**Background**

Radio operators bring antenna cables into earthed outdoor cabinets. Lightning can send a surge down the cable's inner conductor and destroy the radio. They need a coaxial surge arrester that passes through the cabinet wall, with an N socket for the antenna cable and an N plug for the radio. It must let normal traffic through and lead surges into the wall.

**Goals**

- Carry DC and signals up to 6 GHz in a 50 ohm line, with a VSWR of at most 1.3.
- Carry 80 W of RF continuously into a matched antenna.
- Survive repeated 5 kA surges and one of 10 kA (8/20 microseconds), and recover without a reset.
- Hold the inner conductor under 700 V on a front of 1 kV per microsecond.
- Cost no more than 40 dollars to make, at 10,000 a year.

**Constraints**

- Both connector faces follow IEC 61169-16, with 5/8-24 UNEF threads.
- The existing cut-out is a 16.1 mm hole with two flats 13.7 mm apart. Walls are 1.5 to 8 mm thick, of bare metal on the inside and outside.
- The wall is the only earth connection.
- So that a spanner fits between neighbouring units, each may cover a circle of at most 26 mm. Overall length is at most 55 mm.
- Installers carry a 19 mm spanner and no other tool. Whatever tightens the unit to the wall must stand 15 N m.
- The plug's coupling must bear a pull of 445 N and turn freely.
- The unit works outdoors from -40 to +70 °C. Water must pass neither the wall opening nor the mated plug (IP67).

**Design reasoning**

**What the line has to carry**

80 W in 50 ohms is 63 V and 1.3 A rms, or 89 V peak. The protection must ignore that and still act well under 700 V on a fast front. I aim for a static firing voltage of 150 to 250 V. The surge case is 10 kA through the inner conductor, across to the outer one and into the wall.

There are two main mechanical loads. At 15 N m a 5/8 inch thread pulls with 15 / (0.2 x 0.0159) = 4.7 kN, and the coupling must hold 445 N.

**A spark gap that belongs to the line**

A quarter-wave stub to earth is robust, but it shorts the DC. A gas gap passes DC, carries kiloamperes and recovers by itself once nothing on the line feeds its arc.

The easy version is a bought two-electrode capsule standing across the line. It has about 1 pF. Matching that to 50 ohms takes 2.5 nH in series, and such a section cuts off at 1 / (π√(LC)) = 6.4 GHz. There is no good match left at 6 GHz.

So the tube becomes a piece of the coaxial line, with the signal running through its middle. Its capacitance is then spread over 9 mm:

- The spark gap is a 2.8 mm collar inside a 4.7 mm land, 2 mm long. That is 0.95 mm of gas, about 0.2 pF and 31 ohms.
- On each side a 1.5 mm conductor runs in a 6.2 mm chamber, at about 85 ohms. This inductance offsets the gap and the ceramic end discs.

**Fitting the tube into 55 mm**

If the tube sat behind the flange it would start 32.8 mm from the socket's rim, and the unit would grow to 60 mm. I put it under the flange, starting at 21.7 mm. The length is then 49 mm.

A four-screw flange, 25.4 mm square, measures 36 mm across its corners and breaks the 26 mm circle. A round flange of 22.8 mm with a nut on the long socket thread fits. Two flats 13.5 mm apart key the body in the cut-out, so one spanner is enough.

**Which half gets the flange**

The tube has to go in, so the body is split. With the flange on the socket half, the O-ring's recess would be a closed groove in a face, beside 24.5 mm of shank. Our lathes have no face-grooving tool, and eroding the recess costs about 10 dollars, a quarter of the budget. With the flange on the plug half, the recess is an open counterbore that an ordinary boring tool cuts.

The price is that the panel nut now pulls the two halves apart. A press fit 4.9 mm long would need about 127 MPa of pressure to hold 4.7 kN at a friction of 0.15. That puts some 450 MPa of hoop stress into the hollow spigot, too much for brass. The halves are therefore screwed together, M16 x 0.75, until their faces butt. Tightened with 15 N m, the joint should keep about 3.5 kN on its faces under the nut's full pull. The thread then carries about 8.2 kN over 83 mm² at its pitch line, or 99 MPa.

**Bodies and nuts from bar**

Both bodies and both nuts are free-cutting brass C360, turned and nickel plated. Brass conducts the surge and cuts fast, which the cost target needs; stainless steel does neither well. Turning asks for thread reliefs, lead-ins on the pressed seats and bores that open toward the joint. The flats and the coupling nut's hexagon are milled, and a narrow waist in front of the hexagon gives the cutter its run-out. The panel nut is sawn from hexagon bar. Both hexagons are 19 mm.

**The tube's metals and ceramic**

The discs are alumina, pressed, fired, ground and metallised. Sleeve and electrode are turned from Kovar, whose expansion follows alumina's, so the brazed seams survive cooling. Graphite lines on the discs and an activator on the electrodes help the gap to fire early on a fast front. The fill is argon at 80 mbar.

The electrode is the thinnest conductor, 1.77 mm². A 10 kA pulse of about 1,400 A²s puts 0.22 J into each mm³, which warms it by some 60 K.

**Contacts that forgive the tube**

A rigid joint to the electrode would load the ceramic. Each contact instead has four spring jaws bored 1.4 mm, and the 1.5 mm lead plugs into them. The contacts are turned from phosphor bronze and gold plated. They sit in PTFE bushes, both alike, between a shoulder and a barb.

In air, 3.04 mm inside 7.0 mm gives 50 ohms. In the bushes the line runs at about 46 ohms along the 2 mm nose and 54 along the jaws. Both stretches are short, but they use up some of the match.

**Coupling and seals**

A split phosphor-bronze ring, stamped from 0.6 mm strip, lies in facing grooves in the plug's head and the coupling nut. At 445 N it is sheared at about 445 / 28 = 16 MPa.

A 1.5 mm silicone gasket is squeezed to 1.2 mm by the mating socket. At the wall a 1.78 mm O-ring lies in a recess 1.4 mm deep. It is squeezed by 21 % when the flange meets metal.

Two pieces are bought: the EPDM O-ring, 15.6 x 1.78 mm, and a toothed lock washer that bites into the wall and locks the nut.

**Order of assembly**

1. Stack sleeve, discs and electrode; evacuate, fill and braze. Leak test, age, and sort by firing voltage.
2. Press each contact into its bush and each bush into its body.
3. Press the tube into the socket body with a hollow mandrel on its collar.
4. Screw on the plug body with thread locker and 15 N m; both leads are now in their jaws.
5. Fit gasket and retaining ring, then push on the coupling nut, whose cone closes the ring until it snaps out.
6. Add O-ring, washer and panel nut.

**Check against the brief**

- **Connector faces:** met at nominal sizes, with the socket contact's tip at 5.0 mm (4.75 to 5.26) and the pin's shoulder at 5.6 mm (5.33 to 5.84), each from its own reference plane; tolerances are still to be added up.
- **Length and circle:** met, 49.2 mm with the coupling nut's play, and 22.8 mm.
- **VSWR 1.3:** to be tested. I estimate 1.16 at 6 GHz, but it is sensitive to the jaws' diameter and the discs' thickness.
- **DC:** met, as the inner conductor runs through unbroken.
- **80 W:** to be tested along with the firing voltage; 89 V lies well below 150 V. An open antenna cable can double the peak to 179 V and fire the tube. A DC feed adds to the peak, and above 61 V can fire it even when matched; the buyer must give its voltage and say whether the radio cuts out on an open line.
- **5 and 10 kA:** survival is to be tested, above all that of the jaws, and the tube's life.
- **Recovery without a reset:** missed. A DC feed able to sustain an arc of 10 to 20 V, or the 80 W carrier with its 89 V peak, can keep the arc alive after a surge. Before release, either the buyer confirms that radio and feed both cut out briefly when the line is shorted and return by themselves, or the unit needs a means of quenching the arc, which the model doesn't have. To be worked out are the current that keeps this arc alive, against what feed and carrier drive into a short, and a quencher that passes 10 kA, holds the line under 700 V and keeps the match at 6 GHz.
- **700 V on a fast front:** to be tested; I expect about 600 V. The gas pressure must be trimmed on the first lots.
- **Walls of 1.5 to 8 mm:** met. At 1.5 mm the panel nut ends at 22.6 mm, on a thread that runs to 23 mm. At 8 mm it still leaves 12.6 mm at the rim, and a mating nut needs at most 10.7 mm.
- **Earth through the wall:** met, through about 80 mm² of flange face and the washer's teeth.
- **15 N m:** 99 MPa in the joint's thread, against about 180 MPa of shear yield in half-hard C360, which the bar's certificate must confirm; that the joint stays shut is to be tested.
- **445 N and free turning:** met by calculation, 16 MPa in a ring of hard strip that yields in shear near 300 MPa, and 0.1 mm of play on the head's diameter.
- **19 mm spanner:** met.
- **IP67 and temperature range:** to be tested.
- **40 dollars:** not costed. Brass bar, the open recess and the alike bushes serve it; the home-made tube is the risk and has to be priced first.

Mating can push a bush 0.1 mm back onto the tube's end, where it also bears on the ceramic disc; that is to be tested.

The tube cannot be replaced alone. A worn arrester is changed whole, which I accept in exchange for the match at 6 GHz.

design.py (build123d, millimetres) builds the pieces and their assembly, and ends with product, the parts list, where each made piece names the folder of its shop programs. Its other words: bodies: what moves as one, the first standing still; joins: how the copies of a body hold; joints: a tree, each at 0 in the pose drawn; flexible: thin and springy; followers: pushed along until they touch; order: each copy with the way it comes from, and how far; show: about six seconds of the product at work; stands: false if it is held, hung or bolted down; mounted: what a wall, door or bench holds; comes_out: pulls right out; pushed: stays until it is moved on; in_place: wound, tied or threaded where it sits; yearly: how many are made in a year; spec: the ratings, loads, sizes and flows of such a product; tools: tool points with their payload; fills: oil, gas, sand, potting or vacuum in a vessel, not drawn.

FILE: design.py
"""N-type bulkhead surge arrester, socket to plug, with a feed-through gas discharge tube."""
import math

from build123d import *

# Each piece is built along its own z. Names ending in _AT are distances from the socket's rim.

# N interface, IEC 61169-16
THREAD_D, PITCH = 15.875, 25.4 / 24  # 5/8-24 UNEF
LINE_D, CONTACT_D = 7.0, 3.04  # 50 ohm air line
SOCKET_MOUTH_D, SOCKET_D, SOCKET_DEPTH = 8.7, 8.1, 9.1
SOCKET_TIP_AT = SOCKET_DEPTH - 5.0  # 4.75 to 5.26
LENGTH = 49
PLANE_AT = LENGTH - 1.0  # the plug's reference plane
SHOULDER_AT = PLANE_AT - 10.3
PIN_AT = PLANE_AT - 5.6  # 5.33 to 5.84
PIN_D, PIN_L, PIN_TIP_D, PIN_TIP_L = 1.65, 5.0, 0.5, 1.6
OUTER_CONTACT_D = 8.0
MOUTH_D, MOUTH_L, NUT_THREAD_L = 16.1, 4.1, 4.6
EDGE, FINE_EDGE = 0.3, 0.15

# Socket body
NOSE_D, NOSE_L = 13.6, 1.6
THREAD_AT, THREAD_END_AT = 2.6, 23
FLATS = 13.5  # for the N bulkhead cut-out, 16.1 with flats 13.7 apart
FLATS_SUNK = 0.2  # their ends lie under the flange's face, so that the panel bears on the flange
SHANK_D = 15.8

# The bodies are screwed together, M16 x 0.75, until their faces butt; this thread bears the panel nut's pull
JOINT_D, JOINT_PITCH, JOINT_AT = 16, 0.75, 30.8
LEAD_IN, RELIEF_D, RELIEF_L = 0.5, 16.2, 1.2

# Plug body
FLANGE_AT, FLANGE_D, FLANGE_L, FLANGE_CHAMFER = 24.5, 22.8, 8.3, 2.5
RECESS_D, RECESS_L = 20.1, 1.4
RECESS_AT, RELIEF_AT = FLANGE_AT + RECESS_L, JOINT_AT - RELIEF_L
NECK_D = 12.4
HEAD_AT, HEAD_D = 33.8, MOUTH_D - 0.1

# Coupling nut, from its rear face
NUT_L, NUT_D, HEX_AF = 15.5, 21, 19
NUT_AT = LENGTH - NUT_L
HEX_L, HEX_CHAMFER = 7.9, 1.0
BAND_FROM, BAND_TO, BAND_CHAMFER = 8.7, 12.1, 0.4
WAIST_D, COLLAR_D = 18.6, 18.9
KNURL_TEETH, KNURL_ROWS, KNURL_CELL, KNURL_DEPTH = 56, 4, 1.0, 0.3
BEADS, BEAD_Z, BEAD_D, BEAD_RING_D, BEAD_DEPTH = 50, 13.6, 0.5, 0.9, 0.1

# Retaining ring and gasket
RING_AT, RING_D, RING_W, RING_T, RING_GAP = 35.7, 17, 0.9, 0.6, 3.5
RING_PLAY, RAMP_H, RAMP_L = 0.1, 0.5, 0.9  # the head's ramp opens the ring
FUNNEL_D, FUNNEL_L = 18.2, 1.9  # the nut's cone catches the ring even off centre, and closes it
RING_GROOVE_W = RING_T + 2 * RING_PLAY
RING_ROOT_D = HEAD_D - 2 * RING_W - RING_PLAY  # the ring sinks below the head while the nut passes
GASKET_D, GASKET_BORE, GASKET_T = 14.2, 7.7, 1.5  # stretched onto the outer contact

# Gas discharge tube
TUBE_D, TUBE_L, TUBE_ROOM_D = 8.6, 9, 8.8  # its ends, with the seals, stand clear of both bodies
EARTH_SEAT_D, EARTH_L = 10.5, 3  # it is pressed in, stopped and earthed by a collar round its middle
EARTH_D = EARTH_SEAT_D + 0.02  # fine straight knurl, drawn plain
END_PLAY = 0.1
TUBE_END_AT = JOINT_AT - END_PLAY
TUBE_AT, GAP_AT = TUBE_END_AT - TUBE_L, TUBE_END_AT - TUBE_L / 2
CHAMBER_D, LAND_D, GAP_L = 6.2, 4.7, 2.0  # the two chambers cancel the spark gap's capacitance
DISC_SEAT_D, DISC_T, BRAZE_PLAY = 7.5, 0.8, 0.05
SHADOW_D, SHADOW_L = 7.0, 0.15  # this step keeps the arc's metal vapour off a ring of each disc
WIRE_D, WIRE_OUT = 1.5, 1.9
STOP_D, STOP_L = 1.9, 0.3  # two shoulders place the electrode between the discs
RIDGE_D, RIDGE_W, RIDGE_DEPTH = 2.8, 0.4, 0.2

# Insulators and contacts
INSULATOR_SEAT_D, INSULATOR_SEAT_L, INSULATOR_L = 7.8, 6, 8
INSULATOR_D, INSULATOR_NOSE_D = INSULATOR_SEAT_D + 0.05, LINE_D - 0.1
INSULATOR_BORE, GRIP_L, JAW_ROOM_D = 2.3, 2.5, 2.65
TAIL_D, TAIL_L = 2.37, 7.7  # 50 ohm in PTFE
BARB_D, BARB_L = 2.6, 0.5  # catches behind the insulator's bore
JAW_D, JAW_BORE, JAW_L = 2.3, WIRE_D - 0.1, TAIL_L - GRIP_L  # four spring jaws grip the electrode
FINGER_BORE, FINGER_LAND, FINGER_L, SLIT_W = 1.5, 0.8, 7.5, 0.4
FINGER_RELIEF_D, FINGER_RELIEF_L = 1.7, 5.4
INSULATOR_AT = TUBE_AT - END_PLAY  # the socket insulator's rear face
SOCKET_CONTACT_L = INSULATOR_AT - INSULATOR_L - SOCKET_TIP_AT
PIN_CONTACT_L = PIN_AT - JOINT_AT - INSULATOR_L

# Panel hardware
PANEL_NUT_AT, PANEL_NUT_T = 16.1, 3.5
HEX_CORNERS = HEX_AF / math.cos(math.radians(30))
PANEL_NUT_CHAMFER, COUNTERSINK_D, COUNTERSINK_L = 0.45, 16.6, 0.2
WASHER_D, WASHER_ROOT_D, WASHER_BORE, WASHER_T = 21.3, 19, 16.1, 0.4
TEETH, TOOTH_W, TOOTH_TWIST = 14, 2.4, 25
WASHER_H = TOOTH_W * math.sin(math.radians(TOOTH_TWIST)) + WASHER_T * math.cos(math.radians(TOOTH_TWIST))
WASHER_AT = 21.2
CORD = 1.78  # face seal: the panel squeezes it 21%, to the depth of the recess
PANEL_MIN, PANEL_MAX = 1.5, 8
PANEL_NUT_TURN, NUT_TURN = -5, 6


def seat(d, mouth, floor):
    """The outline of a bore with its lead-in."""
    return [(d + 2 * FINE_EDGE, mouth), (d, mouth + math.copysign(EDGE, floor - mouth)), (d, floor)]


# Turned outlines as (diameter, z)
SOCKET_NOSE = [(NOSE_D - 2 * EDGE, 0), (NOSE_D, EDGE), (NOSE_D, NOSE_L)]
SOCKET_THREAD = [(THREAD_D, THREAD_AT), (THREAD_D, THREAD_END_AT), (SHANK_D, THREAD_END_AT + EDGE)]
SPIGOT = [(SHANK_D, RECESS_AT), (JOINT_D, RECESS_AT + EDGE), (JOINT_D, JOINT_AT - LEAD_IN), (JOINT_D - 2 * LEAD_IN, JOINT_AT)]
SOCKET_FRONT_BORE = [(SOCKET_MOUTH_D + 2 * FINE_EDGE, 0), (SOCKET_MOUTH_D, FINE_EDGE), (SOCKET_D, SOCKET_DEPTH - 2),
                     (SOCKET_D, SOCKET_DEPTH), (LINE_D, SOCKET_DEPTH)]
SOCKET_REAR_BORE = [*seat(EARTH_SEAT_D, JOINT_AT, GAP_AT - EARTH_L / 2), *seat(TUBE_ROOM_D, GAP_AT - EARTH_L / 2, INSULATOR_AT),
                    *seat(INSULATOR_SEAT_D, INSULATOR_AT, INSULATOR_AT - INSULATOR_SEAT_L), (LINE_D, INSULATOR_AT - INSULATOR_SEAT_L)]
NECK_AT = FLANGE_AT + FLANGE_L
FLANGE_OUTSIDE = [(FLANGE_D - 2 * FINE_EDGE, FLANGE_AT), (FLANGE_D, FLANGE_AT + FINE_EDGE),
                  (FLANGE_D, NECK_AT - FLANGE_CHAMFER), (FLANGE_D - 2 * FLANGE_CHAMFER, NECK_AT)]
PLUG_NOSE = [(HEAD_D, SHOULDER_AT - RAMP_L), (HEAD_D - 2 * RAMP_H, SHOULDER_AT), (OUTER_CONTACT_D, SHOULDER_AT),
             (OUTER_CONTACT_D, PLANE_AT - EDGE), (OUTER_CONTACT_D - 2 * FINE_EDGE, PLANE_AT)]
PLUG_RECESS = [(RECESS_D, FLANGE_AT), (RECESS_D, RECESS_AT), (JOINT_D, RECESS_AT)]
PLUG_RELIEF = [(JOINT_D, RELIEF_AT), (RELIEF_D, RELIEF_AT), (RELIEF_D, JOINT_AT)]
PLUG_SEAT = [*seat(INSULATOR_SEAT_D, JOINT_AT, JOINT_AT + INSULATOR_SEAT_L), (LINE_D, JOINT_AT + INSULATOR_SEAT_L)]
NUT_HEX = [(WAIST_D, 0), (NUT_D, HEX_CHAMFER), (NUT_D, HEX_L - HEX_CHAMFER), (WAIST_D, HEX_L)]
NUT_BAND = [(WAIST_D, BAND_FROM), (NUT_D, BAND_FROM + BAND_CHAMFER), (NUT_D, BAND_TO - BAND_CHAMFER), (COLLAR_D, BAND_TO)]
NUT_COLLAR = [(COLLAR_D, NUT_L - EDGE), (COLLAR_D - 2 * EDGE, NUT_L)]
NUT_THREAD_TO = NUT_L - MOUTH_L
NUT_THREAD_FROM = NUT_THREAD_TO - NUT_THREAD_L
NUT_MOUTH = [(MOUTH_D + 2 * EDGE, NUT_L), (MOUTH_D, NUT_L - EDGE), (MOUTH_D, NUT_THREAD_TO)]
NUT_REAR_BORE = [(FUNNEL_D, 0), (MOUTH_D, FUNNEL_L), (MOUTH_D, NUT_THREAD_FROM)]
DISC_Z, WIRE_END = TUBE_L / 2 - DISC_T, TUBE_L / 2 + WIRE_OUT
SLEEVE_BORE = [(DISC_SEAT_D, TUBE_L / 2), (DISC_SEAT_D, DISC_Z), (SHADOW_D, DISC_Z), (SHADOW_D, DISC_Z - SHADOW_L),
               (CHAMBER_D, DISC_Z - SHADOW_L), (CHAMBER_D, GAP_L / 2), (LAND_D, GAP_L / 2)]
SLEEVE_END = [(EARTH_D, EARTH_L / 2 - EDGE), (EARTH_D - 2 * FINE_EDGE, EARTH_L / 2), (TUBE_D, EARTH_L / 2), (TUBE_D, TUBE_L / 2)]
STOP_Z = DISC_Z - BRAZE_PLAY
LEAD = [(WIRE_D - 2 * FINE_EDGE, WIRE_END), (WIRE_D, WIRE_END - EDGE), (WIRE_D, STOP_Z), (STOP_D, STOP_Z)]
ELECTRODE_NECK = [(STOP_D, STOP_Z - STOP_L), (WIRE_D, STOP_Z - STOP_L), (WIRE_D, GAP_L / 2), (RIDGE_D, GAP_L / 2)]
INSULATOR_OUTSIDE = [(INSULATOR_NOSE_D, INSULATOR_L), (INSULATOR_NOSE_D, INSULATOR_SEAT_L), (INSULATOR_D, INSULATOR_SEAT_L),
                     (INSULATOR_D, 0)]
BARB = [(JAW_D, -TAIL_L), (JAW_D, -GRIP_L - BARB_L), (BARB_D, -GRIP_L)]
PIN = [(CONTACT_D, PIN_CONTACT_L), (PIN_D, PIN_CONTACT_L), (PIN_D, PIN_CONTACT_L + PIN_L - PIN_TIP_L),
       (PIN_TIP_D, PIN_CONTACT_L + PIN_L)]

UP = (Align.CENTER, Align.CENTER, Align.MIN)


def turned(outline):
    """The solid of revolution of a closed (diameter, z) outline."""
    with BuildPart() as part:
        with BuildSketch(Plane.XZ):
            with BuildLine():
                Polyline([(d / 2, z) for d, z in outline], close=True)
            make_face()
        revolve(axis=Axis.Z)
    return part.part


def annulus(bore, outside, z, length):
    return turned([(bore, z), (outside, z), (outside, z + length), (bore, z + length)])


def other_end(outline):
    return [(d, -z) for d, z in reversed(outline)]


def make_socket_body():
    with BuildPart() as body:
        add(turned(SOCKET_NOSE + SOCKET_THREAD + SPIGOT + SOCKET_REAR_BORE + SOCKET_FRONT_BORE[::-1]))
        # Two flats key the body in the panel
        with BuildSketch():
            with PolarLocations(FLATS / 2, 2):
                Rectangle(THREAD_D, THREAD_D, align=(Align.MIN, Align.CENTER))
        extrude(amount=FLANGE_AT + FLATS_SUNK, mode=Mode.SUBTRACT)
    return body.part


def make_plug_body():
    # The flange is on this half, so that the O-ring's groove is an open counterbore
    with BuildPart() as body:
        neck = [(NECK_D, NECK_AT), (NECK_D, HEAD_AT), (HEAD_D, HEAD_AT)]
        add(turned(FLANGE_OUTSIDE + neck + PLUG_NOSE + [(LINE_D, PLANE_AT)] + (PLUG_RECESS + PLUG_RELIEF + PLUG_SEAT)[::-1]))
        add(annulus(RING_ROOT_D, HEAD_D, RING_AT - RING_PLAY, RING_GROOVE_W), mode=Mode.SUBTRACT)
    return body.part


def knurl_pit():
    with BuildPart() as pit:
        with BuildSketch(Plane.YZ):
            RegularPolygon(KNURL_CELL / 2, 4)
        with BuildSketch(Plane.YZ.offset(-KNURL_DEPTH)):
            RegularPolygon(KNURL_CELL / 10, 4)
        loft(ruled=True)
    return pit.part


def make_coupling_nut():
    pit = knurl_pit()
    ring = Rot(0, 90, 0) * annulus(BEAD_D, BEAD_RING_D, -BEAD_DEPTH, 2 * BEAD_DEPTH)
    with BuildPart() as nut:
        bore = NUT_MOUTH + [(THREAD_D, NUT_THREAD_TO), (THREAD_D, NUT_THREAD_FROM)] + NUT_REAR_BORE[::-1]
        add(turned(NUT_HEX + NUT_BAND + NUT_COLLAR + bore))
        add(annulus(MOUTH_D, RING_D + RING_PLAY, RING_AT - NUT_AT - RING_PLAY, RING_GROOVE_W), mode=Mode.SUBTRACT)
        # Spanner flats
        with BuildSketch():
            Circle(NUT_D)
            RegularPolygon(HEX_CORNERS / 2, 6, mode=Mode.SUBTRACT)
        extrude(amount=HEX_L, mode=Mode.SUBTRACT)
        # Sunk diamond knurl
        for row in range(KNURL_ROWS):
            with Locations((0, 0, (BAND_FROM + BAND_TO) / 2 + (row - (KNURL_ROWS - 1) / 2) * KNURL_CELL / 2)):
                with PolarLocations(NUT_D / 2, KNURL_TEETH, start_angle=(row + 0.5) * 180 / KNURL_TEETH):
                    add(pit, mode=Mode.SUBTRACT)
        # Row of small rings rolled into the collar
        with Locations((0, 0, BEAD_Z)):
            with PolarLocations(COLLAR_D / 2, BEADS, start_angle=180 / BEADS):
                add(ring, mode=Mode.SUBTRACT)
    return nut.part


def make_panel_nut():
    with BuildPart() as nut:
        with BuildSketch():
            RegularPolygon(HEX_CORNERS / 2, 6)
        extrude(amount=PANEL_NUT_T / 2, both=True)
        face = [(THREAD_D, PANEL_NUT_T / 2 - COUNTERSINK_L), (COUNTERSINK_D, PANEL_NUT_T / 2),
                (HEX_AF - EDGE, PANEL_NUT_T / 2), (HEX_CORNERS + EDGE, PANEL_NUT_T / 2 - PANEL_NUT_CHAMFER)]
        add(turned(face + other_end(face)), mode=Mode.INTERSECT)
    return nut.part


def make_lock_washer():
    with BuildPart() as washer:
        with PolarLocations(WASHER_BORE / 2, TEETH):
            Box((WASHER_ROOT_D - WASHER_BORE) / 2 + FINE_EDGE, TOOTH_W, WASHER_T, rotation=(TOOTH_TWIST, 0, 0),
                align=(Align.MIN, Align.CENTER, Align.CENTER))
        add(annulus(WASHER_ROOT_D, WASHER_D, -WASHER_T / 2, WASHER_T))
    return washer.part


def make_o_ring():
    with BuildPart() as ring:
        Torus((SHANK_D + CORD) / 2, CORD / 2)
    return ring.part


def make_retaining_ring():
    with BuildPart() as ring:
        with BuildSketch():
            Circle(RING_D / 2)
            Circle(RING_D / 2 - RING_W, mode=Mode.SUBTRACT)
            Rectangle(RING_GAP, RING_D, align=(Align.CENTER, Align.MIN), mode=Mode.SUBTRACT)
        extrude(amount=RING_T)
    return ring.part


def make_gasket():
    with BuildPart() as gasket:
        Cylinder(GASKET_D / 2, GASKET_T, align=UP)
        Hole(GASKET_BORE / 2)
    return gasket.part


def make_insulator():
    with BuildPart() as bush:
        add(turned(INSULATOR_OUTSIDE + [(INSULATOR_BORE, 0), (INSULATOR_BORE, INSULATOR_L)]))
        # Room for the contact's jaws to spring
        Cylinder(JAW_ROOM_D / 2, INSULATOR_L - GRIP_L, align=UP, mode=Mode.SUBTRACT)
    return bush.part


def slits(z, length):
    with BuildPart() as cross:
        with BuildSketch(Plane.XY.offset(z)):
            Rectangle(2 * CONTACT_D, SLIT_W)
            Rectangle(SLIT_W, 2 * CONTACT_D)
        extrude(amount=length)
    return cross.part


def contact(front):
    """A centre contact, its shoulder at z = 0; the tube's electrode plugs into its slit tail."""
    with BuildPart() as part:
        add(turned([(0, -TAIL_L)] + BARB + [(TAIL_D, -GRIP_L), (TAIL_D, 0), (CONTACT_D, 0)] + front + [(0, front[-1][1])]))
        with Locations(Plane((0, 0, -TAIL_L), z_dir=(0, 0, -1))):
            CounterSinkHole(JAW_BORE / 2, JAW_BORE / 2 + FINE_EDGE, JAW_L, 90)
        add(slits(-TAIL_L, JAW_L), mode=Mode.SUBTRACT)
    return part.part


def make_pin_contact():
    return contact(PIN)


def make_socket_contact():
    tip = SOCKET_CONTACT_L
    with BuildPart() as socket:
        add(contact([(CONTACT_D, tip)]))
        with Locations((0, 0, tip)):
            CounterSinkHole(FINGER_BORE / 2, FINGER_BORE / 2 + FINE_EDGE, FINGER_L, 90)
        # The four fingers grip the pin with their tips; they are relieved instead of being closed in
        with BuildSketch(Plane.XY.offset(tip - FINGER_LAND)):
            Circle(FINGER_RELIEF_D / 2)
        extrude(amount=FINGER_LAND - FINGER_RELIEF_L, mode=Mode.SUBTRACT)
        add(slits(tip - FINGER_L, FINGER_L), mode=Mode.SUBTRACT)
    return socket.part


def make_tube_sleeve():
    with BuildPart() as sleeve:
        half = SLEEVE_END + SLEEVE_BORE
        add(turned(half + other_end(half)))
    return sleeve.part


def make_tube_disc():
    # The face toward the gas carries two graphite ignition lines
    with BuildPart() as disc:
        Cylinder((DISC_SEAT_D - BRAZE_PLAY) / 2, DISC_T, align=UP)
        Hole((WIRE_D + BRAZE_PLAY) / 2)
    return disc.part


def make_tube_electrode():
    with BuildPart() as electrode:
        half = [(0, WIRE_END)] + LEAD + ELECTRODE_NECK
        add(turned(half + other_end(half)))
        # Three ridges concentrate the field in the spark gap; the grooves between them store the emissive activator
        groove = annulus(RIDGE_D - 2 * RIDGE_DEPTH, RIDGE_D, -RIDGE_W / 2, RIDGE_W)
        with Locations((0, 0, -RIDGE_W), (0, 0, RIDGE_W)):
            add(groove, mode=Mode.SUBTRACT)
    return electrode.part


def on_axis(x):
    return [x, 0, FLANGE_D / 2]


def at(x, turn=0, way=1):
    """Lays a piece's z along the product's axis."""
    return Location(on_axis(x)) * Rot(0, 90 * way, 0) * Rot(0, 0, turn)


def thread(male, start, end, d=THREAD_D, pitch=PITCH):
    return [{"male": male, "d": d, "pitch": pitch, "from": [0, 0, start], "to": [0, 0, end]}]


if __name__ == "__main__":
    insulator, disc = make_insulator(), make_tube_disc()
    assembly = Compound(children=[
        at(0) * make_plug_body(),  # Plug body-1
        at(0) * make_socket_body(),  # Socket body-1
        at(GAP_AT) * make_tube_sleeve(),  # Tube sleeve-1
        at(GAP_AT) * make_tube_electrode(),  # Tube electrode-1
        at(TUBE_AT) * disc,  # Tube disc-1
        at(TUBE_END_AT, way=-1) * disc,  # Tube disc-2
        at(INSULATOR_AT, way=-1) * insulator,  # Insulator-1
        at(JOINT_AT) * insulator,  # Insulator-2
        at(INSULATOR_AT - INSULATOR_L, way=-1) * make_socket_contact(),  # Socket contact-1
        at(JOINT_AT + INSULATOR_L) * make_pin_contact(),  # Pin contact-1
        at(SHOULDER_AT) * make_gasket(),  # Gasket-1
        at(RING_AT) * make_retaining_ring(),  # Retaining ring-1
        at(NUT_AT, NUT_TURN) * make_coupling_nut(),  # Coupling nut-1
        at(RECESS_AT - CORD / 2) * make_o_ring(),  # O-ring-1
        at(WASHER_AT) * make_lock_washer(),  # Lock washer-1
        at(PANEL_NUT_AT + PANEL_NUT_T / 2, PANEL_NUT_TURN) * make_panel_nut(),  # Panel nut-1
    ])

PLUG_END, SOCKET_END = [1, 0, 0], [-1, 0, 0]
O_RING_PROUD = CORD - RECESS_L
PANEL_ROOM = FLANGE_AT - PANEL_NUT_AT - PANEL_NUT_T - WASHER_H
# Degrees of the panel nut: washer on the O-ring, on the thinnest and the thickest panel, and off the thread
HOME, THIN, THICK = [int((PANEL_ROOM - gap) / PITCH * 360) for gap in (O_RING_PROUD, PANEL_MIN, PANEL_MAX)]
OFF = -round((PANEL_NUT_AT + PANEL_NUT_T - THREAD_AT) / PITCH * 360)

product = {
    "name": "N-type bulkhead surge arrester",
    "yearly": 10000,
    "pieces": {
        "Plug body": {"folder": "plug_body", "material": "brass C360", "finish": "nickel",
                      "threads": thread(False, RECESS_AT, RELIEF_AT, JOINT_D, JOINT_PITCH)},
        "Socket body": {"folder": "socket_body", "material": "brass C360", "finish": "nickel",
                        "threads": thread(True, THREAD_AT, THREAD_END_AT) + thread(True, RECESS_AT, JOINT_AT, JOINT_D, JOINT_PITCH)},
        "Coupling nut": {"folder": "coupling_nut", "material": "brass C360", "finish": "nickel",
                         "threads": thread(False, NUT_THREAD_FROM, NUT_THREAD_TO)},
        "Panel nut": {"folder": "panel_nut", "material": "brass C360", "finish": "nickel",
                      "threads": thread(False, -PANEL_NUT_T / 2, PANEL_NUT_T / 2)},
        "Socket contact": {"folder": "socket_contact", "material": "phosphor bronze", "finish": "gold"},
        "Pin contact": {"folder": "pin_contact", "material": "phosphor bronze", "finish": "gold"},
        "Insulator": {"folder": "insulator", "material": "PTFE", "finish": "white plastic"},
        "Tube sleeve": {"folder": "tube_sleeve", "material": "nickel alloy Kovar", "finish": "nickel"},
        "Tube electrode": {"folder": "tube_electrode", "material": "nickel alloy Kovar", "finish": "nickel"},
        "Tube disc": {"folder": "tube_disc", "material": "ceramic Al2O3", "finish": "white ceramic"},
        "Retaining ring": {"folder": "retaining_ring", "material": "phosphor bronze", "finish": "bronze", "flexible": True},
        "Gasket": {"folder": "gasket", "material": "silicone", "finish": "red rubber"},
        "O-ring": {"bought": "O-ring 15.6 x 1.78, AS568-016, EPDM 70", "material": "rubber EPDM", "finish": "black rubber", "grams": 0.2},
        "Lock washer": {"bought": "internal tooth lock washer for 5/8 in N bulkheads, 16.1 x 21.3 x 0.4",
                        "material": "phosphor bronze", "finish": "nickel", "grams": 0.5},
    },
    # The retaining ring floats in both grooves, and need not turn with the nut
    "bodies": {"body": ["Plug body-1"], "coupling nut": ["Coupling nut-1", "Retaining ring-1"],
               "panel nut": ["Panel nut-1"], "washer": ["Lock washer-1"]},
    "joins": [
        ["Socket body-1", "Plug body-1", "glue"],  # only locks and seals the M16 thread, which bears the load; the butt faces stay bare
        ["Tube sleeve-1", "Socket body-1", "press"],
        *[[f"Tube disc-{n}", metal, "braze"] for n in (1, 2) for metal in ("Tube sleeve-1", "Tube electrode-1")],
        ["Socket contact-1", "Insulator-1", "press"],
        ["Pin contact-1", "Insulator-2", "press"],
        ["Insulator-1", "Socket body-1", "press"],
        ["Insulator-2", "Plug body-1", "press"],
        ["Tube electrode-1", "Socket contact-1", "press"],  # each lead spreads four spring jaws by 0.05
        ["Tube electrode-1", "Pin contact-1", "press"],
        ["Gasket-1", "Plug body-1", "press"],  # held by its 4% stretch; the mating socket squeezes it 20%
        ["Coupling nut-1", "Retaining ring-1", "snap"],
    ],
    "joints": [
        {"name": "couple", "type": "hinge", "on": "body", "moves": "coupling nut", "at": on_axis(RING_AT), "axis": PLUG_END},
        {"name": "clamp", "type": "screw", "on": "body", "moves": "panel nut", "at": on_axis(PANEL_NUT_AT), "axis": PLUG_END,
         "pitch": PITCH, "range": [OFF, HOME], "comes_out": True},
        # The washer also spins freely, and its teeth flatten by 1 mm as the nut is tightened
        {"name": "washer", "type": "slide", "on": "body", "moves": "washer", "at": on_axis(WASHER_AT), "axis": PLUG_END,
         "range": [-WASHER_AT, FLANGE_AT - O_RING_PROUD - WASHER_H / 2 - WASHER_AT], "comes_out": True},
    ],
    "followers": [{"joint": "washer", "between": ["Lock washer-1", "Panel nut-1"], "pushed": True}],
    "order": [
        # Silver-copper rings lie on the four seams; once filled and brazed, the tube is leak tested, aged and sorted by firing voltage
        {"group": "tube", "steps": [
            {"put": ["Tube sleeve-1"]},
            {"put": ["Tube disc-1"], "from": SOCKET_END, "travel": 5},
            {"put": ["Tube electrode-1"], "from": PLUG_END, "travel": 15},
            {"put": ["Tube disc-2"], "from": PLUG_END, "travel": 8}]},
        {"group": "socket insert", "steps": [
            {"put": ["Insulator-1"]},
            {"put": ["Socket contact-1"], "from": SOCKET_END, "travel": 10}]},
        {"group": "pin insert", "steps": [
            {"put": ["Insulator-2"]},
            {"put": ["Pin contact-1"], "from": PLUG_END, "travel": 10}]},
        {"group": "plug half", "steps": [
            {"put": ["Plug body-1"]},
            {"put": ["@pin insert"], "from": SOCKET_END, "travel": 26}]},
        {"put": ["Socket body-1"]},
        {"put": ["@socket insert"], "from": PLUG_END, "travel": 30},
        {"put": ["@tube"], "from": PLUG_END, "travel": 15},  # a hollow mandrel pushes on the collar
        {"put": ["@plug half"], "from": PLUG_END, "travel": 12},  # screwed on with 15 N m, held by flange and flats
        {"put": ["Gasket-1"], "from": PLUG_END, "travel": 15},
        {"put": ["Retaining ring-1"], "in_place": "opened"},  # flat ring, sprung open 0.8 up the head's ramp
        {"put": ["Coupling nut-1"], "from": PLUG_END, "travel": 20},
        {"put": ["O-ring-1"], "from": SOCKET_END, "travel": 30},
        {"put": ["Lock washer-1"], "from": SOCKET_END, "travel": 25},
        {"put": ["Panel nut-1"], "from": SOCKET_END, "travel": 25},
    ],
    "show": [
        {"move": {"clamp": THICK}, "seconds": 1.5},
        {"move": {"clamp": THIN}, "seconds": 2.5},
        {"move": {"couple": 720}, "seconds": 2},
    ],
    "stands": False,
    "mounted": ["Plug body-1"],  # the user's earthed panel is clamped between flange and washer
    "fills": [{"in": "Tube sleeve-1", "of": "argon gas, 80 mbar", "litres": 0.00017}],
    "spec": {
        "size": [LENGTH, FLANGE_D, FLANGE_D], "grams": 77,
        "mates": [["Socket body-1", "N jack"], ["Plug body-1", "N plug"], ["Socket body-1", "bulkhead double-D 16.1 x 13.7"]],
        "swap": {"pull": PLUG_END, "grip": "Plug body-1", "release": "clamp", "live": False, "tools": True},
        # 80 W in 50 ohms, 0.2 dB lost at most; the tube is to fire at 150 to 250 V
        # ka is a single pulse of 8/20 microseconds, not a mains fault current
        "volts": 63, "amps": 1.3, "hz": 6e9, "ka": 10, "watts_lost": 3.6,
        "loads": [{"on": "Coupling nut-1", "newtons": 445, "way": PLUG_END, "at": on_axis(NUT_AT + NUT_THREAD_TO)},
                  {"on": "Socket body-1", "newtons": 4700, "way": SOCKET_END, "at": on_axis(PANEL_NUT_AT)}],  # panel nut at 15 N m
    },
}
